**Hand-over: visit to a regional network operator**

They are renewing town substations and need a sealed three-phase oil distribution transformer: 630 kVA, 10 kV to 400 V with neutral, 50 Hz, Dyn11. About 500 a year, running continuously for decades with almost no attention.

**Electrical**
- Losses by their standard: at most 810 W unloaded and 6200 W for load. Impedance 4.5% ± 10%.
- 75 kV impulse, 35 kV for one minute on the 10 kV side. A 20 kA fault for 2 s on the 400 V side.
- Voltage adjustable by ± 2 steps of 2.5%, supply off, by one person from outside, without opening the oil.

**Site**
- Outdoors in a fenced bay, air up to 40 °C, no fans. Oil at most 60 K above the air.
- The bays are old: at most 1700 long, 1200 wide and 1450 high over everything. Crane limit 2300 kg with oil, one lift on a four-leg sling.
- Up to 1 g of horizontal load on the lorry.
- The repair depot wants core, windings and terminals out together in one lift, with no internal lead undone.

**Must fit**
- Plinth: four M16 anchors on a 660 x 660 square.
- Spare bushings they stock: 24/250 (M12 stud), 1/1250 (M30 x 2), neutral 1/630 (M20).
- Two 240 mm² cable lugs for M12 on each 400 V phase. M12 earth points.

**Commercial**
A middle-priced product, bought on tender: losses are checked first, then price.

**Our side**
An ordinary transformer works: machining, winding, joinery, plate and sheet work, core cutting, welding, painting, radiator pressing and resin casting. Outside we can use foundries, forges, ceramics, rubber and plastics moulders, platers, galvanisers, extruders and fastener stockists.

---

**What the ratings fix inside**

630 kVA means 36.4 A at 10 kV and 909 A at 400 V. I take 20 turns a phase on the low-voltage (LV) side: 231 V / 20 = 11.55 V a turn. The stepped limb has 314 cm² of steel, so the flux density is 11.55 / (4.44 x 50 x 0.0314) = 1.66 T. The high-voltage (HV) coil has 909 turns, tapped at 823, 844, 866, 888 and 909.

The LV conductor is foil, 410 x 0.9 = 369 mm². A 20 kA fault puts 54 A/mm² through it, which warms it about 36 K in 2 s. Resistive loss at 75 °C:

- LV: 17 m of foil, 1.0 mΩ, x 909² x 3 = 2.5 kW
- HV: 980 m of 9.5 mm² strip, 2.2 Ω, x 21² x 3 = 2.9 kW

With stray loss I estimate 6.0 kW.

**Main choices, sized at the bay's limits**

| Question | Taken | Rejected | Why it loses |
|---|---|---|---|
| Where the oil swells | Thin fins that flex | Stiff tank, gas above the oil | 340 litres swell by 15. Gas that also warms needs about 127 litres to stay under the 0.35 bar that tank and seals must hold: 230 mm more height, 1540 in all. A wider tank only adds oil |
| Coil plan | Flat-sided, round a 140 x 260 limb | Round | A round limb is about 210 across. The unit grows to about 1740 long, and the yokes gain 67 kg of steel, about 9% more core and unloaded loss. It would save some copper |
| What carries core and coils | Cover | Tank floor, loose cover | 21 HV leads and four LV connections end on the cover. They would have to be undone for every lift |

**Fins that cool and breathe**

There are 64 fins, 260 deep and 700 high: 64 x 2 x 0.26 x 0.7 = 23.3 m². They shed 7010 W at 301 W/m², or 55 K at 5.5 W/m²K. At 200 deep the rise would be 71 K.

I estimate that the fins yield 3 litres a kPa. Twelve litres are drawn off the shut tank at 20 °C, so full load in 20 °C air leaves about 3 litres of swell and 0.01 bar. In 40 °C air it is about 8.5 litres and 0.03 bar. A sprung disc in the gauge's head lifts at 5.4 N / 551 mm² = 10 kPa.

**Flat sides need holding**

A short circuit presses the inner coil onto the limb and the outer one outward. Pressboard packs the straight sides against the limb, and glass tape binds the outside. Between LV and HV lie 12 mm: a 5.1 duct, a 5.4 paper barrier and 1.5 to lower the HV coil. Disc springs on the tie rods follow the insulation as it settles.

**A cover that lifts a ton and a third**

Core, coils and clamps hang on four 36 mm posts and M20 rods. Under each pair of lugs runs a 50 x 10 beam. Pointed pins on the tank floor find the feet and share the side load. Rubber cushions carry the feet and give until the cover lies on its stop bars, which leave the 8 mm gasket at 6.

A stainless plate surrounds the LV stems. Ordinary steel round 909 A would heat.

**One knob for three phases**

Three separate switches would need three shaft seals and could be set differently. One rotor carries three rollers, each bridging two of six studs, with 15° a step. The handle lifts 5 mm to free its pin. Its top stands 54 above the cover and the cap's roof 55, so the cap won't close over an unlocked handle.

**Pieces, materials and processes for 500 a year**

| Family | Material | Process, and what it asks |
|---|---|---|
| Pan, cover, ribs, lugs | S235 | Laser and brake; 7.5 inside bends, sniped rib corners |
| Channels, rim, stop bars, yoke clamps | S235 | Sawn stock, drilled; straight pieces |
| Fin walls | HC420LA, 1.2 | Folded from coil, overbent for springback, ends welded; flat rims for lap seams |
| Cover corners | Cast steel | Investment cast; welded in and ground flush |
| Core | Grain-oriented steel, 0.23 | Sheared and stacked; six strip widths |
| Coils | Copper | Wound; ducts kept open by sticks |
| Bars, stem feet | Copper | Sawn, or forged and then milled and bored |
| LV terminals | Brass CW617N | Forged; contact faces milled |
| Bushings | Porcelain | Turned green, glazed, fired; rounded edges |
| HV bushing claws | Aluminium A356 | Gravity die cast; 2° draft |
| Tap base and rotor | BMC | Pressed, then machined where they bear; 1° draft |
| Tap spindle, gauge, drain, plugs | 304, aluminium, brass, S235 | Turned; undercuts behind most shoulder threads |
| Blocks, lead supports | Densified wood | Sawn and routed; open grooves, so no lug is threaded through |
| End rings, yoke boards | Laminated pressboard | Sawn and routed |
| Seals, cushions, sticks | NBR, pressboard | Die cut; flat shapes |

Bought: fasteners, weld studs, disc springs, O-rings, gasket cord, crimp lugs, laminated copper links, lead wire and oil.

**Order of assembly**

1. Weld and paint the tank and cover.
2. Stack the lower yoke and limbs; fit clamps and feet.
3. Lower on the nested coils; close the top yoke and press the coils.
4. Lay the leads in their grooves; braze, tape and cap them. Dry the whole and tighten it again.
5. Fit bushings and switch to the cover, lower it, hang the core from it and connect the lugs in the open.
6. Lower everything into the tank and bolt 36 M10 bolts.
7. Fit the gauge, fill under vacuum, plug, draw off 12 litres and test.

**Check against the brief**

| Target | Verdict |
|---|---|
| 1700 x 1200 x 1450 | Met: 1530 x 1062 x 1310.5, over nameplate and gauge |
| 2300 kg | Met: about 2000 kg |
| 10 kV to 400 V, Dyn11 | To be tested; 10 000 V x 20 / 866 = 231 V a phase |
| Decades of running | To be tested; the fin folds see 226 MPa at full load in 40 °C air and 308 in an overload, and yield at 400. Fatigue of folds and welds under daily load swings is still to be worked out and pressure-cycled, and the paint's life outdoors shown |
| 810 W unloaded | To be tested; no estimate yet. Over about 720 kg of core it allows 1.1 W/kg, joints included, and the steel's grade has to be chosen for that |
| 6200 W load | To be tested; estimate 6.0 kW |
| Impedance 4.05 to 4.95% | To be tested; estimate 4.86% |
| Oil rise 60 K | To be tested; 55 K worked |
| 75 kV and 35 kV | To be tested |
| 20 kA, 2 s | To be tested. Worked heating is 36 K in the foil, and about 80 K in the M20 neutral stem at 82 A/mm² |
| ± 2 x 2.5% from outside | Met: 823 to 909 turns, oil shut |
| One lift, no lead undone | Leads met: all 25 connections end on the cover, which carries core and coils. The lift itself waits for the stronger cover frame |
| Crane lift | Missed on three slings; the rest to be tested. The cover is estimated at 100 MPa on four slings and 220 on three, so all four must pull. Nobody can count on that, and S235 yields at 235: the beams and ribs under the cover must be strengthened, sized for three slings with the margin usual in lifting, at some cost in weight |
| 1 g on the lorry | To be tested |
| Plinth, cable lugs, earth | Met: 660 x 660; one M12 bolt a phase, with 26 mm left for two lugs; M12 |
| Stocked bushings | Holes (74, 56, 45) and stems (M12, M30 x 2, M20) met. To be tested: a stocked 24/250 under three claws, where the standard has four |
| Middle price | Not costed; to be worked out at 500 a year before the tender |

Weak spots:

- **Impedance** sits close under its limit. The first unit is measured before a series is wound. Above 4.95%, the coils must grow taller.
- **Fin folds** see an estimated 185 MPa at full load in 20 °C air. 40 °C air adds 0.02 bar to about 0.09 at the fins' foot, oil's head included: 185 x 0.11 / 0.09 = 226 MPa. An overload's 0.07 bar, 0.06 above that of full load in 20 °C air, brings 185 x 0.15 / 0.09 = 308 MPa. DC01 yields at about 200, so the fins are of HC420LA, a cold-forming steel that yields at 400 MPa or more along the strip, the way the folds bend. It costs more, and its folds are to be tested at the swell of an overload. An inner fault's 0.35 bar still leaves them bulged; whether their seams then stay tight must be worked out and burst-tested before release.
- **Cold** draws the fins in further: 45 K below 20 °C takes 12 litres, about 4 kPa more suction. This is to be tested.
- **Service** needs the 12 litres pumped back before filler or gauge is opened.

I have yet to put the stronger cover frame into the model that follows. It holds up the release, for the people near the crane. Its sections have to be worked out twice: for the cover bolted to the full tank, and for the cover alone with core and coils. The rear rib can hardly go deeper: it stands 33 mm from the tap switch's live studs, and 30 is the least. The beams can: the bolts of the left comb's cap pass 2 mm under the left one as they are fitted, but there is room to lead them out lower, over the yoke.

design.py (build123d, millimetres) builds the pieces and their assembly, and ends with product, the parts list, where each made piece names the folder of its shop programs. Its other words: bodies: what moves as one, the first standing still; joins: how the copies of a body hold; joints: a tree, each at 0 in the pose drawn; after: joints that move first; holds_by: the pair that keeps a setting, or hand, or load; stops: copies that meet at the end of a range; followers: pushed along until they touch; springs: their two ends; order: each copy with the way it comes from, and how far; show: about six seconds of the product at work; yearly: how many are made in a year; spec: the ratings, loads, sizes and flows of such a product; tools: tool points with their payload; harnesses: wires and cables with their ends, holds and runs, cut to length; fills: oil, gas, sand, potting or vacuum in a vessel, not drawn. Part 1 of 6:

FILE: design.py
"""Sealed three-phase oil distribution transformer: 630 kVA, 10/0.4 kV, Dyn11, ONAN."""

from math import asin, atan2, copysign, cos, degrees, hypot, radians, sin, sqrt, tan

from build123d import *


# ---- Standard parts, by thread
PITCH = {5: 0.8, 6: 1, 8: 1.25, 10: 1.5, 12: 1.75, 16: 2, 20: 2.5}  # ISO 261, coarse
HEX_FLATS = {6: 10, 8: 13, 10: 16, 12: 18, 16: 24, 20: 30}
HEAD_H = {8: 5.3, 10: 6.4, 12: 7.5}  # ISO 4017
NUT_H = {6: 5.2, 8: 6.8, 10: 8.4, 12: 10.8, 16: 14.8, 20: 18}  # ISO 4032
THIN_NUT_H = {6: 3, 8: 4, 10: 5, 12: 6, 16: 8, 20: 10}  # ISO 4035
WASHER = {6: (6.4, 12), 8: (8.4, 16), 10: (10.5, 20), 12: (13, 24), 16: (17, 30), 20: (21, 37)}  # ISO 7089
WASHER_T = {6: 1.6, 8: 1.6, 10: 2, 12: 2.5, 16: 3, 20: 3}
CLEAR = {3: 3.4, 5: 5.5, 6: 6.6, 8: 9, 10: 11, 12: 13.5, 16: 17.5, 20: 22}  # ISO 273
PAN_HEAD = {3: (5.6, 2.4), 5: (9.5, 3.7)}  # ISO 7045
CONICAL_D, CONICAL_T = {6: 12, 8: 18, 12: 29}, {6: 1.2, 8: 2, 12: 3}  # DIN 6796, and the narrow NF E 25-511 for M6; pressed flat
WELD_COLLAR_D, WELD_COLLAR_H, WELD_SHANK = 11.5, 3, 8  # ISO 13918 RD M10
CLIP_D, CLIP_T, CLIP_MOUTH = 23, 1.3, 10.3  # DIN 6799, size 12
SNAP_WIRE, SNAP_GAP, SNAP_GROOVE_D, SNAP_GROOVE_W = 2, 10, 24, 2.1  # DIN 7993 B 22

# ---- Bolts and screws (thread, length), and O-rings (bore, cord)
BOLTS = {
    "Cover bolt": (10, 45), "Terminal bolt": (8, 40),
    "Cable bolt": (12, 55),  # it leaves 26 for two lugs or bars
    "Earth bolt": (12, 20), "Foot bolt": (12, 50), "Bar bolt": (12, 40), "Strip bolt": (8, 20), "Comb bolt": (8, 50),
}
SCREWS = {"Index screw": (3, 12), "Handle screw": (5, 25)}  # set with thread locker
O_RINGS = {"Filler O-ring": (21.2, 3.55), "Drain O-ring": (14.5, 2), "Drain cap O-ring": (32.5, 3.55), "Spindle O-ring": (12.5, 2)}

# ---- Features that many pieces share
EDGE, LEAD_IN, CHAMFER = 0.5, 1, 1.5  # a broken edge, an end that enters a bore, an end that hands meet
UNDERCUT = 3  # where a turned thread ends at a shoulder; under the filler plug it keeps an O-ring
THREAD_DEPTH, THREAD_RELIEF = 0.75, 0.25  # of an outside undercut in pitches, and of an inside one past the thread
O_RING_GROOVE_W, O_RING_GROOVE_H = 2.8, 1.6  # for a cord of 2
DRAFT, CAST_DRAFT, FORGE_DRAFT = 1, 2, 3  # degrees, on mouldings, castings and forgings
BEND_R = 7.5  # inside the folds of pan and cover
SNIPE = 10  # a rib's corner is cut off to clear a fold or a weld
ROUTED_R = 7  # inside corners in wood and board
BRAZE_GAP, GLUE_GAP, WELD_GAP = 0.05, 0.05, 0.1  # on each side
SLIDE_PLAY, LOOSE_PLAY = 0.1, 0.5  # on the diameter: of machined pieces, and of paper, board and cut holes
SEAT_SEAL_T, SEAT_SEAL_GAP = 5, 4  # under bushings and tap switch, free and squeezed
STEM_SEAL_T, STEM_SEAL_GAP = 8, 6.5  # round the stems, free and squeezed
STEM_SEAL_GRIP = 1  # their bore is this much under the stem
SEAL_ROOM = 2  # beside a rubber seal, for it to bulge into
CAP_GAP, CAP_CONE = 2, 3  # between a porcelain and its cap, and how far the cap's cone opens beyond the seal
GLAZE_R, BEAD_R, ROOT_R = 2, 3, 6  # on porcelain: edges, beads, and the roots of sheds
SHED_T, SHED_SLOPE = 5, 22  # a shed's rim, and the fall of its top in degrees
PORCELAIN_PLAY = 1  # on each side, to stem and cover
CUSHION_T = 2  # between porcelain and metal

# ---- Base
BASE_H, BASE_W, BASE_T, BASE_L = 80, 43, 5, 890
BASE_PITCH, BASE_HOLE = 660, 18  # anchor holes for M16 on the standard 660 square
BASE_GAUGE = 25  # from the channel's back to its holes: room for washer and ring spanner
TOW_HOLE, TOW_Y = 14, 405
GUSSET_W, GUSSET_H, GUSSET_Y = 60, 75, 185
BASE_X = BASE_PITCH / 2 - BASE_GAUGE  # back of each channel

# ---- Tank
WALL_X, WALL_Y = 505, 270  # outer faces of the fin walls
PAN_H, COLLAR_H = 155, 55
PLATE_T, RIM_W, RIM_T = 6, 50, 8
LONG_FINS, END_FINS, FIN_PITCH = 21, 11, 45
FIN_DEPTH, FIN_H = 260, 700
FIN_T, FIN_GAP, FIN_TIP_R = 1.2, 6, 3
FIN_RIM = 25  # the walls' flat edges, which lap inside pan and collar
SEAM_ROOM = 5  # between the fins' ends and the plates: the outer seams run through unbroken
FIN_ROD_D, FIN_ROD_OVER = 8, 8
POST_W, POST_T = 25, 4
EAR_W, EAR_H, EAR_R = 34, 30, 4
EAR_HOLE = 14
CARRIER_W, CARRIER_H, CARRIER_T = 165, 125, 2
CARRIER_HOLE, CARRIER_EDGE, CARRIER_R = 3, 5, 2
TANK_L, TANK_W = 2 * (WALL_X + PLATE_T), 2 * (WALL_Y + PLATE_T)
FIN_W = FIN_GAP + 2 * FIN_T
FLOOR_Z = BASE_H + PLATE_T
POST_Z, POST_H = BASE_H + PAN_H, FIN_H + 2 * SEAM_ROOM
FIN_Z = POST_Z + SEAM_ROOM
FIN_TOP = FIN_Z + FIN_H
COLLAR_Z = POST_Z + POST_H
RIM_Z = COLLAR_Z + COLLAR_H
GASKET_Z = RIM_Z + RIM_T

# ---- Ribs and knees, which hold the pan's sides against the oil
RIBS, RIB_PITCH, KNEE_PITCH = 6, 160, 115
RIB_T, RIB_R = 15, 15  # thickness, inside corners
RIB_H, RIB_HAUNCH, RIB_POST = 20, 35, 20  # depth under the yoke, under the clamps and up the sides
RIB_SLOPE = 30  # length over which a depth changes
RIB_TOP = FIN_Z - FIN_RIM - SNIPE - FLOOR_Z  # they stop short of the fin walls, whose inner seam runs through above them
RIB_XS = [RIB_PITCH * (k - (RIBS - 1) / 2) for k in range(RIBS)]

# ---- Earth bosses, and the strap that bonds the cover to the tank
EARTH_X, EARTH_Z = 430, 126
EARTH_D, EARTH_L = 26, 20
BOND_W, BOND_T, BOND_REACH = 25, 2, 35
BOND_Z, BOND_STUD_L = 957, 75

# ---- Drain and sampling valve on the rear; heights along its axis, from the pan's side
DRAIN_X, DRAIN_Z = 430, 120
DRAIN_SPIGOT, DRAIN_HOLE = 24, 24.4
DRAIN_D, DRAIN_SHOULDER, DRAIN_L = 44, 24, 54
DRAIN_INLET, DRAIN_SEAT_Z = 12, 7
DRAIN_NOSE, DRAIN_CONE = 14, 3
DRAIN_BORE, DRAIN_BORE_Z = 18, 28
DRAIN_PISTON_Z, DRAIN_RING_Z = 15, 19
DRAIN_THREAD, DRAIN_PITCH, DRAIN_THREAD_Z = 22, 1.5, 32
DRAIN_MOUTH, DRAIN_MOUTH_Z = 22.2, 46
DRAIN_STOP_Z = 49.4  # a snap ring stops the spindle after three turns, with its O-ring still in the bore
DRAIN_HEX, DRAIN_HEX_Z, DRAIN_HEX_H = 15, 44, 20
DRAIN_WAY, DRAIN_WAY_L, DRAIN_NOSE_Z = 8, 69, 78
DRAIN_PORT, DRAIN_PORT_Z = 5, 12
DRAIN_CAP_D, DRAIN_CAP_H, DRAIN_CAP_T = 46, 62, 4
DRAIN_CAP_BORE, DRAIN_CAP_RECESS = 24, 38.6  # round the spindle, and over the O-ring
DRAIN_CAP_LEAD, DRAIN_CAP_LEAD_ANGLE, DRAIN_CAP_LEAD_R = 2.5, 20, 2  # the O-ring's lead-in, ISO 3601-2
DRAIN_PILOT_L, DRAIN_CAP_RING_Z = 10, 29.5  # the body's pilot in that recess, and the middle of its groove
DRAIN_CAP_GROOVE = dict(width=4.8, depth=2.8)  # for a cord of 3.55: squeezed 21%, 74% full
DRAIN_CAP_THREAD, DRAIN_CAP_PITCH, DRAIN_CAP_DEPTH = 36, 2, 34
DRAIN_CAP_FLATS, DRAIN_CAP_FLAT_H = 36, 14
DRAIN_CAP_THREAD_Z = DRAIN_PILOT_L + LEAD_IN

# ---- Cover and its joint
COVER_L, COVER_W, COVER_T, COVER_SKIRT = 1140, 660, 6, 27
BOLTS_X, BOLT_PITCH_X = 13, 90
BOLTS_Y, BOLT_PITCH_Y = 7, 100
BOLT_HOLE = 12
GASKET_T, GASKET_W, GASKET_R = 8, 10, 20  # it lies close inside the stop bars, where it bends the cover least
STOP_T, STOP_W, STOP_EDGE = 6, 25, 12  # the bolts clamp the stop bars, which leave the gasket a quarter squeezed
LUG_X, LUG_Y = 410, 142
LUG_FOOT, LUG_TOP, LUG_H, LUG_T = 88, 70, 90, 12
LUG_EYE, LUG_EYE_Z, LUG_R = 40, 52, 5
LUG_TOE_W, LUG_TOE_H = 5, 2  # its edges blend out into the cover
BEAM_H, BEAM_T, BEAM_L = 50, 10, 520  # the frame under the cover
COVER_RIB_YS, VENT_R = (-100, 120), 10
COVER_RIB_H, COVER_RIB_T = 40, 12  # shallow, to stand clear of the tap switch's studs
FLAT_X, FLAT_Y = (size / 2 - BEND_R - COVER_T for size in (COVER_L, COVER_W))  # where the edges begin to turn down
BOLT_X, BOLT_Y = BOLT_PITCH_X * (BOLTS_X - 1) / 2, BOLT_PITCH_Y * (BOLTS_Y - 1) / 2
STOP_X, STOP_Y = (bolts - STOP_EDGE + STOP_W / 2 for bolts in (BOLT_X, BOLT_Y))
BOND_AT = (BOLT_PITCH_X, BOLT_Y)  # the bolt that clamps the bonding strap
UNDER_Z = GASKET_Z + STOP_T
COVER_Z = UNDER_Z + COVER_T
SEAT_Z = COVER_Z + SEAT_SEAL_GAP

# ---- Filler and thermometer pocket
FILLER_AT, FILLER_D, FILLER_H = (-245, -150), 34, 34
FILLER_THREAD, FILLER_PITCH = 24, 1.5
FILLER_RECESS = 30  # round the O-ring
PLUG_D, PLUG_H, PLUG_L = 44, 9, 18
PLUG_PINS = dict(d=5, distance=30, depth=5)  # for a pin spanner
POCKET_AT, POCKET_D, POCKET_H = (480, -120), 20, 25
POCKET_CAP_D, POCKET_CAP_H, POCKET_CAP_R = 24, 19, 3
POCKET_DEPTH, POCKET_BORE, POCKET_BORE_L = 105, 12, 134
POCKET_HOLE, DRILL_POINT = 20.3, 140  # the hole in the cover, and the cone that ends the bore in degrees
POCKET_THREAD, POCKET_PITCH = 18, 1.5
POCKET_THREAD_L, POCKET_CAP_DEPTH = 12, 16

# ---- High-voltage bushings, 24/250: hole 74, M10 studs on 123, stem M12
HV_PITCH, HV_Y = 250, 195
HV_HOLE, HV_STUD_CIRCLE = 74, 123
HV_FLANGE_D, HV_FLANGE_H = 96, 26
HV_FOOT_D, HV_FOOT_H = 74, 12  # the cone from flange to neck
HV_NECK_D, HV_TOP_D, HV_H = 60, 40, 183
HV_SHEDS, HV_SHED_D, HV_SHED_Z, HV_SHED_PITCH = 3, 108, 65, 42
HV_BLEND_R = 12
HV_TOP_SHED_T, HV_TOP_SLOPE = 6, 28
HV_CAP_D, HV_CAP_H = 50, 19
HV_CAP_RIM, HV_CAP_TOP_D = 7, 32
HV_TAIL_D, HV_TAIL_L = 70, 74
HV_BORE, HV_SHOULDER = 30, 155
HV_SEAL_D, HV_CAP_RING_D = 22, 37  # the seal fills 84% of the room inside cap and ring
HV_STEM, HV_STEM_TOP = 12, 1285
HV_STEM_Z, HV_LUG_Z, HV_THREAD_L = 915, 928, 30  # the stem's lower end
HV_COLLAR_W, HV_COLLAR_H, HV_COLLAR_R = 20, 12, 2  # square
HV_KEY_W, HV_KEY_H = 21.5, 14  # between two flats in the porcelain's bore, which keep the collar from turning
HV_LUG_D, HV_LUG_T, HV_LUG_REACH = 22, 3, 32.5
HV_LUG_BARREL, HV_LUG_BORE, HV_LUG_DROP = 9, 5.5, 25  # for 16 mm2
HV_LUG_ANGLES = (90, 30, 90)
CLAW_ANGLES = (30, 150, 270)  # three claws, where the standard has four
CLAW_W, CLAW_H, CLAW_NOSE, CLAW_STUD_L = 36, 42, 22, 55
CLAW_NOSE_R, CLAW_CROWN_R = 9, 7
CLAW_HEEL_X, CLAW_HEEL_H, CLAW_PLAY, CLAW_FILLET = 9, 4, 2, 3
SPARE_THREAD = 5  # on each stem below its cap's top, for drawing up the seals
HV_COLLAR_BORE = HV_STEM + 2 * BRAZE_GAP
HV_COLLAR_Z = SEAT_Z + HV_SHOULDER - CUSHION_T - HV_COLLAR_H
HV_SLEEVE_Z = HV_LUG_Z + HV_LUG_T + THIN_NUT_H[12]
CLAW_LEDGE = SEAT_SEAL_GAP + HV_FLANGE_H

# ---- Low-voltage bushings, 1/1250: hole 56, stem M30 x 2
LV_PITCH, LV_Y = 135, -190
LV_HOLE, LV_STEM, LV_STEM_PITCH, LV_H = 56, 30, 2, 68
LV_BASE_D, LV_BASE_H = 92, 17
LV_NECK_D, LV_NECK_Z = 58, 34
LV_SHED_D, LV_SHED_Z = 90, 48
LV_CAP_D, LV_CAP_H = 60, 26
LV_SEAL_D, LV_INNER_D = 38, 85
LV_CAP_RING_D = 52
WAIST = 1.5  # between shed and bead
SPIGOT_L, SPIGOT_GAP, INNER_H, INNER_R = 24, 4, 32, 10
INSERT_L, INSERT_W, INSERT_R = 525, 120, 20  # non-magnetic plate round the four stems
STEM_FOOT_D, STEM_FOOT_H, STEM_SOCKET = 54, 28, 22
PALM_L, PALM_T, PALM_Y = 48, 12, -201
STEM_NUT_D, STEM_NUT_H = 52, 17
NUT_PINS = dict(d=4, distance=40, depth=6)  # for a pin spanner
TERMINAL_Z, TERMINAL_D, TERMINAL_H = 1168, 42, 52
TERMINAL_REACH, LOBE_PITCH, LOBE_W, LOBE_BLEND_R = 60, 24, 25, 10  # the flag ends in two rounded lobes
TERMINAL_T, CABLE_BOLT_X = 12, 42  # the flag, milled on both faces, and its hole
JAW_W, JAW_BOLT_Y = 26, -26  # the two jaws in front of the barrel, and their bolts
JAW_ROOT, JAW_REACH, JAW_R, JAW_SLIT = 16, 37, 10, 2
FORGE_STOCK, FORGE_R = 1, 2  # on faces that are milled, and on the forging's edges
LOBE_ZS = [(TERMINAL_H + s * LOBE_PITCH) / 2 for s in (-1, 1)]
INNER_Z = UNDER_Z - CUSHION_T - INNER_H
STEM_FOOT_Z = INNER_Z - CUSHION_T  # the face that bears up on the inner porcelain

# ---- Neutral bushing, 1/630: hole 45, stem M20
N_HOLE, N_STEM, N_H = 45, 20, 54
N_BASE_D, N_BASE_H = 76, 14
N_NECK_D, N_NECK_Z = 44, 27
N_SHED_D, N_SHED_Z = 76, 36
N_CAP_D, N_CAP_H = 44, 26
N_SEAL_D, N_INNER_D, N_CAP_RING_D = 27, 70, 40
N_STEM_TOP = 1190
N_FOOT_T, N_FOOT_REACH = 12, 55  # the bar on the stem's lower end, and from the stem to its bolt
N_X = 2 * LV_PITCH
N_FOOT_Z = STEM_FOOT_Z - N_FOOT_T
N_STEM_Z = N_FOOT_Z - CHAMFER

# ---- Oil gauge
GAUGE_AT, GAUGE_TURN = (-456, -210), -20
SOCKET_D, SOCKET_H = 66, 19
GAUGE_SEAL_T, GAUGE_SEAL_GAP = 3, 2.5  # free, and squeezed until the socket meets the floor of the foot
GAUGE_FOOT_D, GAUGE_FOOT_H, GAUGE_FOOT_BEVEL = 70, 19, 5
SOCKET_THREAD, SOCKET_PITCH = 56, 2
GAUGE_FOOT_DEPTH, GAUGE_TUBE_SEAT = 13, 3  # the foot's bores for socket and tube
GAUGE_D, GAUGE_BORE, GAUGE_TUBE_L = 44, 38, 228
GAUGE_HEAD_D, GAUGE_HEAD_H, GAUGE_VENT_H = 46, 5, 5
GAUGE_CAP_D, GAUGE_CAP_H = 50, 15
GAUGE_SPIGOT, GAUGE_NECK_D, GAUGE_NOSE_D = 16, 39.6, 36.8
GAUGE_THREAD, GAUGE_PITCH, GAUGE_THREAD_L = 40, 1.5, 10  # the head in the tube, set with thread locker
GAUGE_CAP_THREAD, GAUGE_CAP_PITCH, GAUGE_CAP_T = 42, 1.5, 2
WINDOW_Z, WINDOW_W, WINDOW_H, WINDOW_R = 1224, 23, 22, 2.5
BEZEL_W, BEZEL_T = 3, 2
GLASS_D, GLASS_BORE, GLASS_L = 36, 32, 76
GLASS_ROOM, GLASS_LAND, WEEP_HOLE = 37, 9, 2  # the tube's bore round the glass, the shoulder under it, and its drain at the back
GLASS_SEAL_T, GLASS_SEAL_GAP = 2, 1.6  # on each end of the glass, free and squeezed
GUIDE_D, GUIDE_H, GUIDE_BORE = 37.7, 20, 4.3
GUIDE_HOLES, GUIDE_HOLE_D, GUIDE_HOLE_R = 6, 9.5, 11
FLOAT_D, FLOAT_H, FLOAT_R = 28, 88, 5
FLOAT_NECK_D, FLOAT_NECK_H = 12, 8  # it keeps the risen float off the guide's holes
FLOAT_ROD, FLOAT_BORE = 4, 4.1
FLOAT_RISE, FLOAT_FALL = 5, 25
FLAG_D, BLUE_H, RED_H = 28, 35, 22
FLAG_WALL, FLAG_FLOOR, FLAG_HUB_H = 1, 1.5, 10
FLAG_HOLES, FLAG_HOLE_D, FLAG_HOLE_R = 5, 8, 8.5
SOCKET_THREAD_L = GAUGE_SEAL_GAP + GAUGE_FOOT_DEPTH
GAUGE_FOOT_Z = COVER_Z + SOCKET_H + GAUGE_SEAL_GAP
GAUGE_TUBE_Z = GAUGE_FOOT_Z + GAUGE_FOOT_H - GAUGE_TUBE_SEAT
GAUGE_HEAD_Z = GAUGE_TUBE_Z + GAUGE_TUBE_L
GAUGE_CAP_Z = GAUGE_HEAD_Z + GAUGE_HEAD_H + GAUGE_VENT_H
GAUGE_ROOF_Z = GAUGE_CAP_Z + GAUGE_CAP_H - GAUGE_CAP_T
GAUGE_THREAD_Z = GAUGE_TUBE_L - GAUGE_THREAD_L - LEAD_IN  # where the tube's thread ends
GLASS_Z = GAUGE_HEAD_Z - GAUGE_SPIGOT - GLASS_SEAL_GAP - GLASS_L
GLASS_SEAT_Z = GLASS_Z - GLASS_SEAL_GAP
GUIDE_Z = GLASS_SEAT_Z - GLASS_LAND - GUIDE_H
WEEP_Z = GLASS_Z + WEEP_HOLE / 2
FLAG_Z = GUIDE_Z + GUIDE_H + FLOAT_FALL
FLOAT_Z = GUIDE_Z - FLOAT_RISE - FLOAT_H

# ---- Relief valve in the gauge's head; from the tank to the vents, the way is nowhere under 350 mm2
RELIEF_BORE, RELIEF_LIFT = 25, 5
RELIEF_D, RELIEF_T, RELIEF_ROOM = 33, 2.5, 34  # the room centres the loose disc within 0.5
RELIEF_STEM, RELIEF_PLAY, RELIEF_H = 6, 0.2, 11.5
RELIEF_GUIDE_D, RELIEF_GUIDE_T, RELIEF_BOSS_D = 37, 1.5, 10
RELIEF_SKIRT_BORE, RELIEF_SKIRT_H = 28, 7  # the guide's skirt enters the head before the spring is touched
RELIEF_VENT_R, RELIEF_VENT_ANGLES = 12, (90, 210, 330)  # three slots under the cap, cut in to this distance from the axis
RELIEF_SEAL_D, RELIEF_SEAL_T, RELIEF_SEAL_GAP = 33, 1, 0.9  # 40 Shore A: across, free and under the lip
RELIEF_LIP_D, RELIEF_LIP_W, RELIEF_LIP_H = 26.5, 0.4, 1
RELIEF_BAR = 0.1
FAULT_BAR = 0.35  # the surge of an inner fault, which tank, cover and seals must hold
RELIEF_SPRING = dict(wire=1, outer=13, active_coils=3.5, free_length=16.8)
RELIEF_SEAT_Z = GAUGE_HEAD_Z + GAUGE_HEAD_H
RELIEF_Z = RELIEF_SEAT_Z + RELIEF_SEAL_GAP
RELIEF_GUIDE_Z = GAUGE_ROOF_Z - RELIEF_GUIDE_T

# ---- Tap switch: cap, gland and base; heights from the top of the cover
TAP_AT = (-130, 35)
TAP_CAP_D, TAP_CAP_H, TAP_CAP_R, TAP_CAP_FLUTES = 65, 59, 7, 24
FLUTE_D, FLUTE_DEPTH, FLUTE_Z = 16, 0.6, 5
TAP_CAP_THREAD, TAP_CAP_PITCH, TAP_CAP_DEPTH = 58, 2, 15
TAP_CAP_BORE, TAP_CAP_ROOF = 55, 50  # the roof clears only a locked handle: between taps the cap won't shut
TAP_CAP_RECESS, TAP_CAP_RECESS_H = 14, 4  # over the handle's screw
GLAND_D, GLAND_FLANGE = 68, 5
GLAND_H = 16
GLAND_PINS = dict(d=4, distance=48, depth=5)  # for a pin spanner
TAP_POSITIONS, TAP_STEP = 5, 15  # in every position, live metal is 30 or more from other phases and from earth
TAP_SECTORS = (210, 90, 330)  # middle of the studs of each coil, from left to right
TAP_NECK, TAP_NECK_PITCH, TAP_NECK_H, TAP_NECK_FLAT = 40, 1.5, 18, 18.5
TAP_SHOULDER_D, TAP_ROOF = 62, -22
BELL_T, BELL_R = 4, 3  # wall and fillets of the moulded cone
BELL_VENT, BELL_VENT_Z = 6, -29  # two holes let the air out of it
TAP_DISC_D, TAP_DISC_BORE = 160, 88
TAP_DISC_TOP, TAP_DISC_T = -92, 12
STUD_R, STUD_D, STUD_H = 68, 12, 18
STUD_THREAD, STUD_SHANK, STUD_HOLE = 6, 26, 6.2
TAP_LUG_D, TAP_LUG_T, TAP_LUG_L, TAP_LUG_AXIS = 11, 1.5, 24, 3.6
TAP_LUG_BARREL, TAP_LUG_BORE, TAP_LUG_CRIMP = 7, 4.5, 14  # for 10 mm2
TAP_SWING = TAP_STEP * (TAP_POSITIONS - 1) / 2
TAP_SHOULDER_Z = -COVER_T - SEAT_SEAL_GAP
TAP_DISC_Z, TAP_LUG_Z = TAP_DISC_TOP - TAP_DISC_T, TAP_DISC_TOP + THIN_NUT_H[6]

# ---- Tap switch: rotor and contacts
ROTOR_D, ROTOR_T, ROTOR_HUB, ROTOR_WALL = 120, 18, 30, 4
ROTOR_WEB, ROTOR_GAP_R = 6, 8  # under the spindle's socket, and between two housings
ROLLER_D, ROLLER_H, ROLLER_TRAVEL = 28, 10, 2  # it climbs a stud by 1.5 on a ramp of 26 degrees: a step takes 1.4 N m in oil
PLUNGER_D, PLUNGER_H = 9, 3
PLUNGER_STEM, PLUNGER_STEM_L = 4.8, 9.5
CONTACT_SPRING = dict(wire=0.8, outer=7.5, active_coils=6, free_length=17)
CONTACT_SPRING_L, SPRING_BORE = 12, 8
WAY_PLAY, WAY_NECK, WAY_NECK_R = 0.4, 10, 30  # the rollers run in T-slots, whose necks go on inward and guide the plungers
ROLLER_PLAY = 1  # sideways, so that each roller finds both its studs
PEG_D, PEG_H, PEG_R, PEG_ANGLE = 8, 6, 53, 30
ROTOR_TOP, HUB_TOP = TAP_DISC_Z - 1, TAP_ROOF - 0.2
ROLLER_Z = ROTOR_TOP - ROTOR_T / 2
ROLLER_R = STUD_R * cos(radians(TAP_STEP / 2)) - sqrt(((STUD_D + ROLLER_D) / 2) ** 2 - (STUD_R * sin(radians(TAP_STEP / 2))) ** 2)
PLUNGER_R = ROLLER_R - ROLLER_D / 2 - PLUNGER_H  # back of the plunger's head
WAY_W, WAY_H = ROLLER_D + ROLLER_PLAY, ROLLER_H + WAY_PLAY
WAY_R = ROLLER_R - ROLLER_TRAVEL

# ---- Tap switch: spindle, index plate and handle
SPINDLE_D, SPINDLE_PLAY, SPINDLE_SQUARE = 16, 0.08, 10
SPINDLE_END, SPINDLE_TOP, SPINDLE_RINGS = -50, 40, (-10, 2)
SPINDLE_TAPPED, SPINDLE_DRILLED = 13, 16
CLIP_GROOVE_D, CLIP_GROOVE_W = 12, 1.35  # DIN 6799
CROSS_PIN_D, CROSS_PIN_L, CROSS_PIN_Z = 4, 28, -38
PIN_PRESS = 0.02  # the pins' holes are reamed this much under
BUSH_D, BUSH_L, BUSH_HOLE_L = 4, 8, 10  # thread inserts
INDEX_D, INDEX_BORE, INDEX_T = 52, 16.5, 4
INDEX_R, INDEX_SCREW_R = 21, 15
TICK_R, TICK_L, TICK_W = 15.5, 4, 0.3
LOCK_PIN_D, LOCK_PIN_L = 4, 16
LOCK_HOLE, LOCK_SINK = 4.4, 5
HANDLE_Z, HANDLE_H, HANDLE_FLOOR = 26, 28, 9
HANDLE_L, HANDLE_W, HANDLE_HUB, HANDLE_BLEND_R = 51, 10, 26, 7
HANDLE_BORE, HANDLE_PILOT = 19, 10.3
HANDLE_SPRING = dict(wire=1.2, outer=17.5, active_coils=3, free_length=22)
RETAINER_D, RETAINER_T = 18.8, 2
RETAINER_HUB, RETAINER_HUB_H = 14, 12
HANDLE_LIFT = SPINDLE_TOP - HANDLE_Z - HANDLE_FLOOR
RETAINER_Z = SPINDLE_TOP + RETAINER_HUB_H  # the face that the spring bears on

# ---- Core: 1.66 T at 11.55 V a turn
LIMB_PITCH, YOKE_PITCH, YOKE_Z = 325, 610, 185  # centre lines
PACKETS = [(140, 79), (130, 93), (120, 102), (100, 114), (80, 122), (50, 130)]  # strip width, half the stack; 314 cm2 net
STRIP_X, STRIP_SLOT = 80, 32  # core earth
STRIP_W, STRIP_T, STRIP_LEG = 30, 1, 50
YOKE_H, CORE_Y = PACKETS[0][0], PACKETS[-1][1]
MID_Z = YOKE_Z + YOKE_PITCH / 2
TOP_YOKE_Z = YOKE_Z + YOKE_PITCH

# ---- The core's frame
CLAMP_H, CLAMP_W, CLAMP_T, CLAMP_L = 100, 50, 6, 920
CLAMP_RIB_XS, CLAMP_RIB_W = (135, 372), 40  # they stiffen the flanges beside tie rods and hangers
PACKING_T, SPACER_T, SPACER_SLOT = 10, 33, 42  # boards between yoke and clamps
CROSS_X, CROSS_RISE, CROSS_L = 435, 24, 400  # rods that draw the clamps' ends onto the yoke, with 5 kN each
CROSS_SLEEVE_D, CROSS_SLEEVE_GAP = 18, 3  # paper tubes keep them off the core's ends
YOKE_BAND_X, YOKE_BAND_W, YOKE_BAND_T = 130, 30, 1  # one through each window draws the clamps' middles on
TIE_L, SLEEVE_D = 610, 22  # rods that press the coils with 20 kN each, in paper tubes
DISC_D, DISC_BORE, DISC_H = 34, 16.3, 12.5  # disc springs at both ends, pressed 2.4 a rod, follow the insulation as it settles
PRESS_TRAVEL = 10  # of the upper clamps on the yoke, half above and half below their place; sleeves, wraps and wedges end this much short
HANGER_X, HANGER_L, HANGER_GRIP = 400, 110, 30  # M20; their nuts are set to the measured depth of the welded tank
BOSS_D, BOSS_H = 36, 130  # they reach down to the hangers' nuts, and brace core and coils against 1 g sideways
BOSS_TAPPED, BOSS_DRILLED = 42, 50
FOOT_W, FOOT_T, FOOT_PAD_W = 80, 16, 70
FOOT_CUSHION_D, FOOT_CUSHION_T, FOOT_CUSHION_GAP = 62, 10, 8  # 50 Shore A: across, free, and under the active part's weight
FOOT_SPACER_D, FOOT_SPACER_BORE = 30, 14
LOCATOR_D, LOCATOR_HOLE = 24, 25  # welded in a jig that sits on the rim's bolt holes; they take the feet's share of a side load
LOCATOR_H, LOCATOR_CONE, LOCATOR_TIP = 36, 16, 4
LOCATOR_PITCH, LOCATOR_WELD = 290, 3
WEB_YS = (-CORE_Y - 2 * SPACER_T, CORE_Y + PACKING_T)  # backs of the front and rear clamps
ROD_YS = (WEB_YS[0] - CLAMP_W / 2, WEB_YS[1] + CLAMP_W / 2)
FRAME_Y = sum(WEB_YS) / 2
FOOT_Z = FLOOR_Z + FOOT_CUSHION_GAP
CLAMP_BOTTOM, CLAMP_TOP = YOKE_Z - CLAMP_H / 2, TOP_YOKE_Z + CLAMP_H / 2
CLAMP_GAP = YOKE_PITCH - CLAMP_H

# ---- Coils: two half rounds with straight sides; the front half stands further out, over the two bars
STRAIGHT, BULGE, COIL_H = 62.5, 24, 420
TURN_VOLTS = 11.55  # 231 V on 20 turns, 10 kV on 866
LIMB_PACKING_T, WRAP_R = 4, 74  # the coil goes on with 2 to the packets' corners, and is wedged afterwards
LIMB_STAY = [(18, 0), (18, 4.2), (6, 6.2)]  # half section
LV_R, LV_DUCT_R, LV_OUT_R = 76, 83, 103  # six turns lie inside the oil duct, where the leakage field is weak
LV_TURNS, LV_FOIL, LV_AMPS = 20, (410, 0.9), 909
HV_R, HV_DUCT_R, HV_OUT_R = 115, 129, 151  # 12 of oil and paper from the low-voltage coil
HV_PLAY = 1.5  # on each side, as the high-voltage coil is lowered over the barrier
EDGE_BAND_H = 15  # the high-voltage turns end this far inside the barrier's ends
HV_TURNS, HV_STRIP, HV_AMPS = 909, (4.25, 2.24), 21
TAP_TURNS = (866, 866, 845, 888, 823, HV_TURNS)  # from the start to the tap of each stud: by turns below and above the break
TURN_PITCH, TAP_BREAK = 4.35, 10  # up the outer layer, which is broken at its middle
BANDS, BAND_W, BAND_T, BAND_PITCH = 4, 40, 1, 96  # between the taps
STICK_W, STICK_T, STICK_ANGLES = 8, 5, (22.5, 67.5, 112.5, 157.5)
RING_T, RING_PLAY = 20, 0.3
RING_GROOVE_W, RING_GROOVE_H = 50, 8
RING_GROOVE_ANGLES = (0, 45, 90, 135, 180)  # one to every channel between the sticks
BARRIER_T, BARRIER_W = 3, 280
BLOCK_L, BLOCK_W = 90, 40
BLOCK_X, BLOCK_YS = 72, (-185, 170)  # they bear on the clamps, clear of the yokes
DUCT = STICK_T + 2 * GLUE_GAP
FRONT = STRAIGHT + BULGE
COIL_Z = MID_Z - COIL_H / 2
WRAP_Z, WRAP_H = COIL_Z - RING_T, COIL_H + 2 * RING_T
WRAP_L = WRAP_H - PRESS_TRAVEL
HV_COIL_Z, HV_COIL_H = COIL_Z + EDGE_BAND_H, COIL_H - 2 * EDGE_BAND_H
RING_R = (LIMB_PITCH - BARRIER_T) / 2
BLOCK_H = (CLAMP_GAP - WRAP_H) / 2

# ---- Low-voltage bars, with square laps for one M12 bolt
BAR_W, BAR_T = 40, 10
BAR_SLOT = 52  # in coil and end ring, with room for the welds beside a bar
STAR_Z, FINISH_Z = 915, 880  # the bolts of start and finish bars
RISER_T = 8
LINK_PAD, LINK_BEND_R, LINK_LOOP = 60, 30, 70  # from a link's hole to its first bend, that bend's radius, and to the middle link's fold
START_BAR_Y = -STRAIGHT - LV_R - BAR_T / 2
FINISH_BAR_Y = WEB_YS[0] - CORE_Y - START_BAR_Y  # the two bars lie evenly about the joint of the yoke spacers
SPACER_SLOT_DEPTH = (START_BAR_Y - FINISH_BAR_Y + BAR_T + 1) / 2
LINK_Y = FINISH_BAR_Y - BAR_T
LINK_SET = LINK_Y - PALM_Y + (BAR_T + PALM_T) / 2  # from the front of a finish bar to the front of a palm
PALM_BOLT_Z = STEM_FOOT_Z - STEM_FOOT_H - PALM_L + BAR_W / 2
LINK_RUN, LINK_RISE = LIMB_PITCH - LV_PITCH, PALM_BOLT_Z - FINISH_Z
STAR_Y = START_BAR_Y + BAR_T
RISER_Y = STAR_Y + BAR_T / 2 + RISER_T
RISER_X = N_X - N_FOOT_REACH
RISER_REACH, RISER_DROP = RISER_Y - LV_Y, N_FOOT_Z - STAR_Z

# ---- High-voltage leads: stranded copper under crepe paper, dressed by hand
TAP_WIRE, LINE_WIRE, LINE_SLEEVE = "10 mm2 brown crepe paper", "16 mm2 brown crepe paper", "brown crepe paper sleeve"
TAP_LEAD_D, LINE_LEAD_D, LINE_STRANDS_D = 6.1, 7.9, 5.1  # over the paper, over the sleeve, and bare
TAP_BEND_R, LINE_BEND_R = 17, 21  # of a lead's middle
TAIL_W, TAIL_T = 4, 2.5  # no wider than a turn
TAIL_LAP, TAIL_HEEL, TAIL_REACH = 6, 6, 16  # degrees along its turn, on to the back of its bend, and out to its upright end
TAIL_BEND_R, TAIL_PAPER = 10, 2.5  # where a tail turns up on edge, and the start tail's cover
TAIL_END, JOINT_LAP = 15, 10  # a tail's upright end, and the strands' lap on it
JOINT_OVER, JOINT_PAPER = 10, 1.5  # the tape's lap on the lead's paper, and its build
LEAD_PITCH, LINE_OFFSETS = 12, (54, 54, -54)
LEAD_RUN, LEAD_CLEAR = 25, 3  # straight out of a tap lug, and on past a cleat or a taped joint
LEAD_DODGE, DODGE_PITCH, DODGE_STEP = -100, 20, 5  # the middle coil's tap leads fan out beside its bushing, one above the other
BOW_W, BOW_RISE, BOW_RUN = 10, 12, 17  # the bow in a line lead, which lets its lug down off the stem, and the straight at each end
DELTA_Y, DELTA_ZS, DELTA_JOG = 248, (350, 440), 50  # a link turns in over this length before it rises beside its coil
TAIL_R, TAIL_RISE = HV_OUT_R + BRAZE_GAP, TAIL_BEND_R + TAIL_END
START_Y, START_Z = STRAIGHT + HV_R + TAIL_PAPER, COIL_Z - (RING_GROOVE_H + TAIL_T) / 2
START_REACH, START_DROP = DELTA_Y + TAIL_T / 2 - START_Y, HV_COIL_Z + HV_STRIP[0] - START_Z
LINK_BESIDE = (TAIL_W + LINE_STRANDS_D) / 2  # the strands of a delta link lie on the outer edge of the line tail
LEAD_Z = COVER_Z + TAP_LUG_Z + TAP_LUG_AXIS  # the tap leads cross the yoke level with their lugs
COIL_AMPS = round(HV_AMPS * TAP_TURNS[0] / min(TAP_TURNS), 1)  # at full load on the lowest tap
LINE_AMPS = round(sqrt(3) * COIL_AMPS, 1)

# ---- Lead supports of densified wood: the leads lie in open grooves, under caps on glass-epoxy bolts
TAP_GROOVE, LINE_GROOVE, LEAD_SQUEEZE = 6, 8, 0.2  # each groove is this much less than half round, and grips the paper
CAP_BOLT, CAP_T, CAP_SEAT, CAP_LIP = 8, 15, 5, 10  # a cap lies in a rebate, between two lips
CAP_BOLTS = {"Cleat cap bolt": 30, "Cap bolt": 40, "Stay cap bolt": 70}  # lengths; set to 4 N m, and locked with resin
STAY_X, STAY_T, STAY_W = 190, 30, 28
STAY_EDGE, STAY_SLOPE, STAY_R = 25, 40, 15
STAY_CAP_L, STAY_CAP_T, TONGUE_W, TONGUE_H = 120, 10, 30, 10
STAY_CAP_BORE, STAY_CAP_SINK = 20, 7  # the bolt's head is sunk, to pass the tank's wall
CLEAT_H, CLEAT_T, CLEAT_STUD_L = 40, 20, 110
CLEAT_CAP_L, CLEAT_CAP_PITCH = 180, 150  # the nuts stand where the coil curves away
LOW_CLEAT_Z, CLEAT_BOLT_L = 560, 60  # beside the coils, its bolts are of glass and epoxy
COMB_X, COMB_T, COMB_GAP, COMB_EDGE = 260, 25, 8, 30
COMB_CAP_L, COMB_CAP_Y, COMB_BOLT_YS = 150, -10, (-23, 35)
NUT_WINDOW_W, NUT_WINDOW_H = 32, 20
SADDLE_W, SADDLE_CAP_L, SADDLE_CAP_PITCH = 25, 112, 82
STAY_Y = WEB_YS[1] + CLAMP_W
STAY_NOSE, STAY_CAP_Z = DELTA_Y - STAY_Y, sum(DELTA_ZS) / 2
CLEAT_L, CLEAT_Y = 2 * (LIMB_PITCH + CAP_LIP) + CLEAT_CAP_L, STAY_Y + STAY_W + CLEAT_T / 2
COMB_H, SADDLE_T, CAP_GRIP = LEAD_Z + CAP_SEAT - CLAMP_TOP, CAP_T + CAP_SEAT, 2 * CAP_T
SADDLE_Y, SADDLE_REACH = COMB_CAP_Y + (COMB_CAP_L + SADDLE_W) / 2 + CAP_LIP, LIMB_PITCH - COMB_X

# ---- Places and patterns
STRIP_REACH = ROD_YS[1] - CORE_Y
BEAM_X = HANGER_X + (BOSS_D + BEAM_T) / 2
CLAMP_HOLES = [(LIMB_PITCH / 2, 16, 1), (LIMB_PITCH, 12, -1), (HANGER_X, 20, -1), (COMB_X, 8, -1), (STRIP_X, 8, -1)]  # place, thread, upper or lower flange
SIDES, PHASES, PHASE_NAMES = (-1, 1), (-1, 0, 1), "CBA"
ON_FLOOR = (Align.CENTER, Align.CENTER, Align.MIN)
HANGING = (Align.CENTER, Align.CENTER, Align.MAX)
COVER_BOLTS = [(BOLT_PITCH_X * i - BOLT_X, BOLT_PITCH_Y * j - BOLT_Y) for i in range(BOLTS_X) for j in range(BOLTS_Y) if i in (0, BOLTS_X - 1) or j in (0, BOLTS_Y - 1)]
CROSS_HOLES = [(s * CROSS_X, t * CROSS_RISE) for s in SIDES for t in SIDES]
STUD_ANGLES = [[sector + TAP_STEP * (TAP_POSITIONS / 2 - k) for k in range(TAP_POSITIONS + 1)] for sector in TAP_SECTORS]
INDEX_ANGLES = [270 - TAP_SWING + TAP_STEP * k for k in range(TAP_POSITIONS)]
FLUTE_R = (TAP_CAP_D + FLUTE_D) / 2 - FLUTE_DEPTH
RING_GROOVES = [(y, a + turn) for y, turn in ((STRAIGHT, 0), (-FRONT, 180)) for a in RING_GROOVE_ANGLES]  # centre, way
TAP_XS = [LEAD_PITCH * (k - TAP_POSITIONS / 2) for k in range(TAP_POSITIONS + 1)]
LINE_XS = [k * LIMB_PITCH + x for k, x in zip(PHASES, LINE_OFFSETS)]
COMB_YS = [TAP_AT[1] + (STUD_R + TAP_LUG_L + LEAD_RUN) * sin(radians(a)) for a in STUD_ANGLES[0]]
TAIL_TIP = Pos(-TAIL_RISE, TAIL_REACH, -TAIL_T / 2) * Rot(0, -90, 0)  # on a coil tail, with z along its lead
LINK_END = Pos(0, LINK_BESIDE, -JOINT_LAP) * Rot(0, 180, 0)  # from there to where a delta link leaves the joint
# Caps, with their grooves (place, diameter) and bolts along their length
TAP_GROOVES = [(x, TAP_GROOVE) for x in TAP_XS]
CLEAT_CAP = dict(length=CLEAT_CAP_L, width=CLEAT_H, grooves=[*TAP_GROOVES, (LINE_OFFSETS[0], LINE_GROOVE)], bolts=[s * CLEAT_CAP_PITCH / 2 for s in SIDES])
SADDLE_CAP = dict(length=SADDLE_CAP_L, width=SADDLE_W, grooves=TAP_GROOVES, bolts=[s * SADDLE_CAP_PITCH / 2 for s in SIDES])
COMB_CAP = dict(length=COMB_CAP_L, width=COMB_T, grooves=[(y - COMB_CAP_Y, TAP_GROOVE) for y in COMB_YS], bolts=[y - COMB_CAP_Y for y in COMB_BOLT_YS])
CLEAT_REBATES = [Pos(k * LIMB_PITCH, 0, 0) * Rot(-90, 0, 0 if x > 0 else 180) for k, x in zip(PHASES, LINE_OFFSETS)]
COMB_REBATE, SADDLE_REBATE = Pos(0, COMB_CAP_Y, COMB_H - CAP_SEAT) * Rot(0, 0, 90), Pos(SADDLE_REACH, 0, -CAP_SEAT)


# ======== Shared features


def polar(r, angle):
    return r * cos(radians(angle)), r * sin(radians(angle))


def outline(points, plane=Plane.XZ):
    """A closed outline; a third number rounds that corner."""
    with BuildSketch(plane) as sketch:
        Polygon(*[p[:2] for p in points], align=None)
        for u, v, radius in (p for p in points if len(p) == 3):
            fillet(sketch.vertices().sort_by_distance((u, v, 0))[0], radius)
    return sketch.sketch


def mirrored(half):
    """The corners of a symmetric outline, from those of its right half."""
    return half + [(-u, *rest) for u, *rest in reversed(half)]


def oblong(r, front=FRONT):
    """Plan of a coil at radius r."""
    with BuildSketch() as sketch:
        with Locations((0, (STRAIGHT - front) / 2)):
            SlotCenterToCenter(STRAIGHT + front, 2 * r, rotation=90)
    return sketch.sketch


def ducts(r, front=FRONT):
    """Plan of the oil ducts in both round ends of a coil."""
    with BuildSketch() as sketch:
        add(oblong(r + DUCT, front))
        add(oblong(r, front), mode=Mode.SUBTRACT)
        with Locations((0, (STRAIGHT - front) / 2)):
            Rectangle(3 * r, STRAIGHT + front, mode=Mode.SUBTRACT)
    return sketch.sketch


def turned(points):
    """A round piece from its half section (r, z)."""
    with BuildPart() as part:
        revolve(outline(points), Axis.Z)
    return part.part

def outer_thread(d, pitch, shoulder, end):
    """Half section of a thread, from the undercut at its shoulder to its chamfered end."""
    r, depth, way = d / 2, THREAD_DEPTH * pitch, copysign(1, end - shoulder)
    return [(r - depth, shoulder), (r - depth, shoulder + way * UNDERCUT), (r, shoulder + way * UNDERCUT), (r, end - way * depth), (r - depth, end)]


def inner_thread(d, floor, mouth):
    """Half section of a threaded bore, from the undercut at its floor to its mouth."""
    r, start = d / 2, floor + copysign(UNDERCUT, mouth - floor)
    return [(r + THREAD_RELIEF, floor), (r + THREAD_RELIEF, start), (r, start), (r, mouth)]


def o_ring_groove(bore, r, z, width=O_RING_GROOVE_W, depth=O_RING_GROOVE_H):
    """Half section of a groove in a shaft of radius r, which seals in this bore."""
    floor, w = bore / 2 - depth, width / 2
    return [(r, z - w), (floor, z - w), (floor, z + w), (r, z + w)]


def lean(height, angle=DRAFT):
    """How far a drafted wall leans in over this height."""
    return height * tan(radians(angle))


def ring(outside, bore, height):
    with BuildPart() as part:
        with BuildSketch():
            Circle(outside / 2)
            Circle(bore / 2, mode=Mode.SUBTRACT)
        extrude(amount=height)
    return part.part


def spring(sizes, length):
    return ring(sizes["outer"], sizes["outer"] - 2 * sizes["wire"], length)


def pin(d, length, edge=0.0, align=ON_FLOOR):
    with BuildPart() as part:
        Cylinder(d / 2, length, align=align)
        if edge:
            chamfer(part.edges().filter_by(GeomType.CIRCLE), edge)
    return part.part


def flat(length, width, thickness, holes=()):
    """A bar or board on z = 0, with holes (x, y, d)."""
    with BuildPart() as part:
        with BuildSketch():
            Rectangle(length, width)
            for x, y, d in holes:
                with Locations((x, y)):
                    Circle(d / 2, mode=Mode.SUBTRACT)
        extrude(amount=thickness)
    return part.part


def pin_holes(z, d, distance, depth):
    """Two holes for a pin spanner, down from the height z."""
    with BuildPart() as holes:
        with Locations(*[(0, s * distance / 2, z) for s in SIDES]):
            Cylinder(d / 2, depth, align=HANGING)
    return holes.part


def channel_section(height, width, wall):
    """A channel with its back on x = 0, open toward +x."""
    h = height / 2
    return outline([(0, -h), (width, -h), (width, wall - h), (wall, wall - h), (wall, h - wall), (width, h - wall), (width, h), (0, h)])


def bent_section(reach, leg, thickness):
    """A strip that comes up inside y = 0, and is bent over toward +y under z = 0."""
    t = thickness
    return outline([(0, -leg), (t, -leg), (t, -t, t), (reach, -t), (reach, 0), (0, 0, 2 * t)], Plane.YZ)


# ======== Standard parts


def hexagon(d, height):
    """A hexagon with its corners turned off."""
    r = HEX_FLATS[d] / 2
    with BuildPart() as part:
        with BuildSketch():
            RegularPolygon(r, 6, major_radius=False)
        extrude(amount=height)
        revolve(outline([(0, 0), (0.95 * r, 0), (1.2 * r, 0.15 * r), (1.2 * r, height - 0.15 * r), (0.95 * r, height), (0, height)]), Axis.Z, mode=Mode.INTERSECT)
    return part.part


def make_bolt(d, length):
    with BuildPart() as part:
        add(hexagon(d, HEAD_H[d]))
        Cylinder(d / 2, length, align=HANGING)
        chamfer(part.edges().sort_by(Axis.Z)[0], EDGE)
    return part.part


def make_nut(d, heights=NUT_H):
    with BuildPart() as part:
        add(hexagon(d, heights[d]))
        Hole(d / 2)
    return part.part


def make_washer(d):
    return ring(WASHER[d][1], WASHER[d][0], WASHER_T[d])


def make_conical_washer(d):
    return ring(CONICAL_D[d], WASHER[d][0], CONICAL_T[d])


def make_rod(d, length):
    return pin(d, length, EDGE, HANGING)


def make_weld_stud(length):
    # without its weld collar
    return make_rod(10, length)


def make_claw_stud():
    """With the weld collar that ISO 13918 gives an M10 stud."""
    with BuildPart() as part:
        add(make_weld_stud(CLAW_STUD_L))
        with Locations((0, 0, -CLAW_STUD_L)):
            Cylinder(WELD_COLLAR_D / 2, WELD_COLLAR_H, align=ON_FLOOR)
    return part.part


def make_dowel(d, length):
    return pin(d, length, d / 10)


def make_pan_screw(d, length):
    head_d, head_h = PAN_HEAD[d]
    return turned([(0, -length), (d / 2, -length), (d / 2, 0), (head_d / 2, 0), (head_d / 2, head_h, 0.7 * head_h), (0, head_h)])


def make_o_ring(bore, cord):
    with BuildPart() as part:
        Torus((bore + cord) / 2, cord / 2)
    return part.part


def make_spindle_clip():
    with BuildPart() as part:
        add(ring(CLIP_D, CLIP_GROOVE_D, CLIP_T))
        Box(CLIP_D, CLIP_MOUTH, CLIP_T, align=(Align.MIN, Align.CENTER, Align.MIN), mode=Mode.SUBTRACT)
    return part.part


def make_drain_stop_ring():
    with BuildPart() as part:
        Torus((SNAP_GROOVE_D - SNAP_WIRE) / 2, SNAP_WIRE / 2)
        Box(SNAP_GROOVE_D, SNAP_GAP, 2 * SNAP_WIRE, align=(Align.MIN, Align.CENTER, Align.CENTER), mode=Mode.SUBTRACT)
    return part.part


def make_tap_lug():
    """Crimp lug, M6, for 10 mm2."""
    with BuildPart() as part:
        with BuildSketch():
            Circle(TAP_LUG_D / 2)
            Rectangle(TAP_LUG_L / 2, TAP_LUG_D / 2, align=(Align.MIN, Align.CENTER))
            Circle(WASHER[6][0] / 2, mode=Mode.SUBTRACT)
        extrude(amount=TAP_LUG_T)
        with BuildSketch(Plane.YZ.offset(TAP_LUG_L - TAP_LUG_CRIMP)):
            with Locations((0, TAP_LUG_AXIS)):
                Circle(TAP_LUG_BARREL / 2)
                Circle(TAP_LUG_BORE / 2, mode=Mode.SUBTRACT)
        extrude(amount=TAP_LUG_CRIMP)
    return part.part


def make_line_lug():
    """Angled crimp lug, M12, for 16 mm2."""
    with BuildPart() as part:
        with BuildSketch():
            Circle(HV_LUG_D / 2)
            Rectangle(HV_LUG_REACH + HV_LUG_BARREL / 2 + EDGE, HV_LUG_D / 2, align=(Align.MIN, Align.CENTER))
            Circle(WASHER[12][0] / 2, mode=Mode.SUBTRACT)
        extrude(amount=HV_LUG_T)
        with BuildSketch():
            with Locations((HV_LUG_REACH, 0)):
                Circle(HV_LUG_BARREL / 2)
                Circle(HV_LUG_BORE / 2, mode=Mode.SUBTRACT)
        extrude(amount=-HV_LUG_DROP)
    return part.part


# ======== Tank


def make_base_channel():
    with BuildPart() as part:
        extrude(channel_section(BASE_H, BASE_W, BASE_T), BASE_L / 2, both=True)
        with Locations(*[(BASE_GAUGE, s * BASE_PITCH / 2) for s in SIDES]):
            Cylinder(BASE_HOLE / 2, BASE_H, align=HANGING, mode=Mode.SUBTRACT)
        with Locations(*[(BASE_GAUGE, s * TOW_Y) for s in SIDES]):
            Hole(TOW_HOLE / 2)
    return part.part


def make_base_gusset():
    with BuildPart() as part:
        extrude(outline([(0, 0), (-GUSSET_W, 0), (-GUSSET_W, -PLATE_T), (-PLATE_T, -GUSSET_H), (0, -GUSSET_H)]), PLATE_T / 2, both=True)
    return part.part


def make_tank_pan():
    """Floor and both long sides, folded from one plate."""
    outside = [(TANK_W / 2, 0, BEND_R + PLATE_T), (TANK_W / 2, PAN_H)]
    with BuildPart() as part:
        extrude(outline(mirrored(outside + [(WALL_Y, PAN_H), (WALL_Y, PLATE_T, BEND_R)]), Plane.YZ), TANK_L / 2, both=True)
        with BuildSketch(Plane.XZ):
            with Locations((DRAIN_X, DRAIN_Z - BASE_H)):
                Circle(DRAIN_HOLE / 2)
        extrude(amount=-TANK_W, mode=Mode.SUBTRACT)
    return part.part


def make_pan_end():
    with BuildPart() as part:
        extrude(outline(mirrored([(WALL_Y, 0, BEND_R), (WALL_Y, PAN_H - PLATE_T)]), Plane.YZ), PLATE_T)
    return part.part


def make_floor_rib():
    """Across the floor and up both long sides; low under the yoke, with lead-ins for the yoke clamps."""
    post = WALL_Y - RIB_POST
    outside = [(WALL_Y - SNIPE, 0), (WALL_Y, SNIPE), (WALL_Y, RIB_TOP), (WALL_Y - SNIPE, RIB_TOP)]
    inside = [(post, RIB_TOP - RIB_SLOPE), (post, RIB_HAUNCH, RIB_R), (CORE_Y, RIB_HAUNCH), (CORE_Y - RIB_SLOPE, RIB_H, RIB_R)]
    with BuildPart() as part:
        extrude(outline(mirrored(outside + inside), Plane.YZ), RIB_T / 2, both=True)
    return part.part


def make_pan_knee():
    """From the pan's end, on x = 0, to the nearest floor rib."""
    toe = RIB_XS[-1] + RIB_T / 2 - WALL_X
    with BuildPart() as part:
        extrude(outline([(toe, 0), (-SNIPE, 0), (0, SNIPE), (0, RIB_TOP), (-SNIPE, RIB_TOP), (toe + RIB_SLOPE, RIB_H, RIB_R), (toe, RIB_H)]), RIB_T / 2, both=True)
    return part.part


def fin_wall(count, length):
    """A corrugated wall with its outer face on y = 0 and hollow fins toward +y."""
    with BuildPart() as part:
        with Locations((0, 0, -FIN_RIM)):
            Box(length, FIN_T, FIN_H + 2 * FIN_RIM, align=(Align.CENTER, Align.MAX, Align.MIN))
        # the fins' pinched ends are closed square
        for wall, mode in ((0, Mode.ADD), (FIN_T, Mode.SUBTRACT)):
            x, y, r = FIN_W / 2 - wall, FIN_DEPTH - wall, FIN_TIP_R - wall
            fin = outline([(-x, -FIN_T), (x, -FIN_T), (x, y, r), (-x, y, r)], Plane.XY)
            with BuildSketch(Plane.XY.offset(wall)):
                with GridLocations(FIN_PITCH, 0, count, 1):
                    add(fin)
            extrude(amount=FIN_H - 2 * wall, mode=mode)
    return part.part


def make_long_fin_wall():
    return fin_wall(LONG_FINS, 2 * WALL_X)


def make_end_fin_wall():
    return fin_wall(END_FINS, 2 * (WALL_Y - FIN_T))
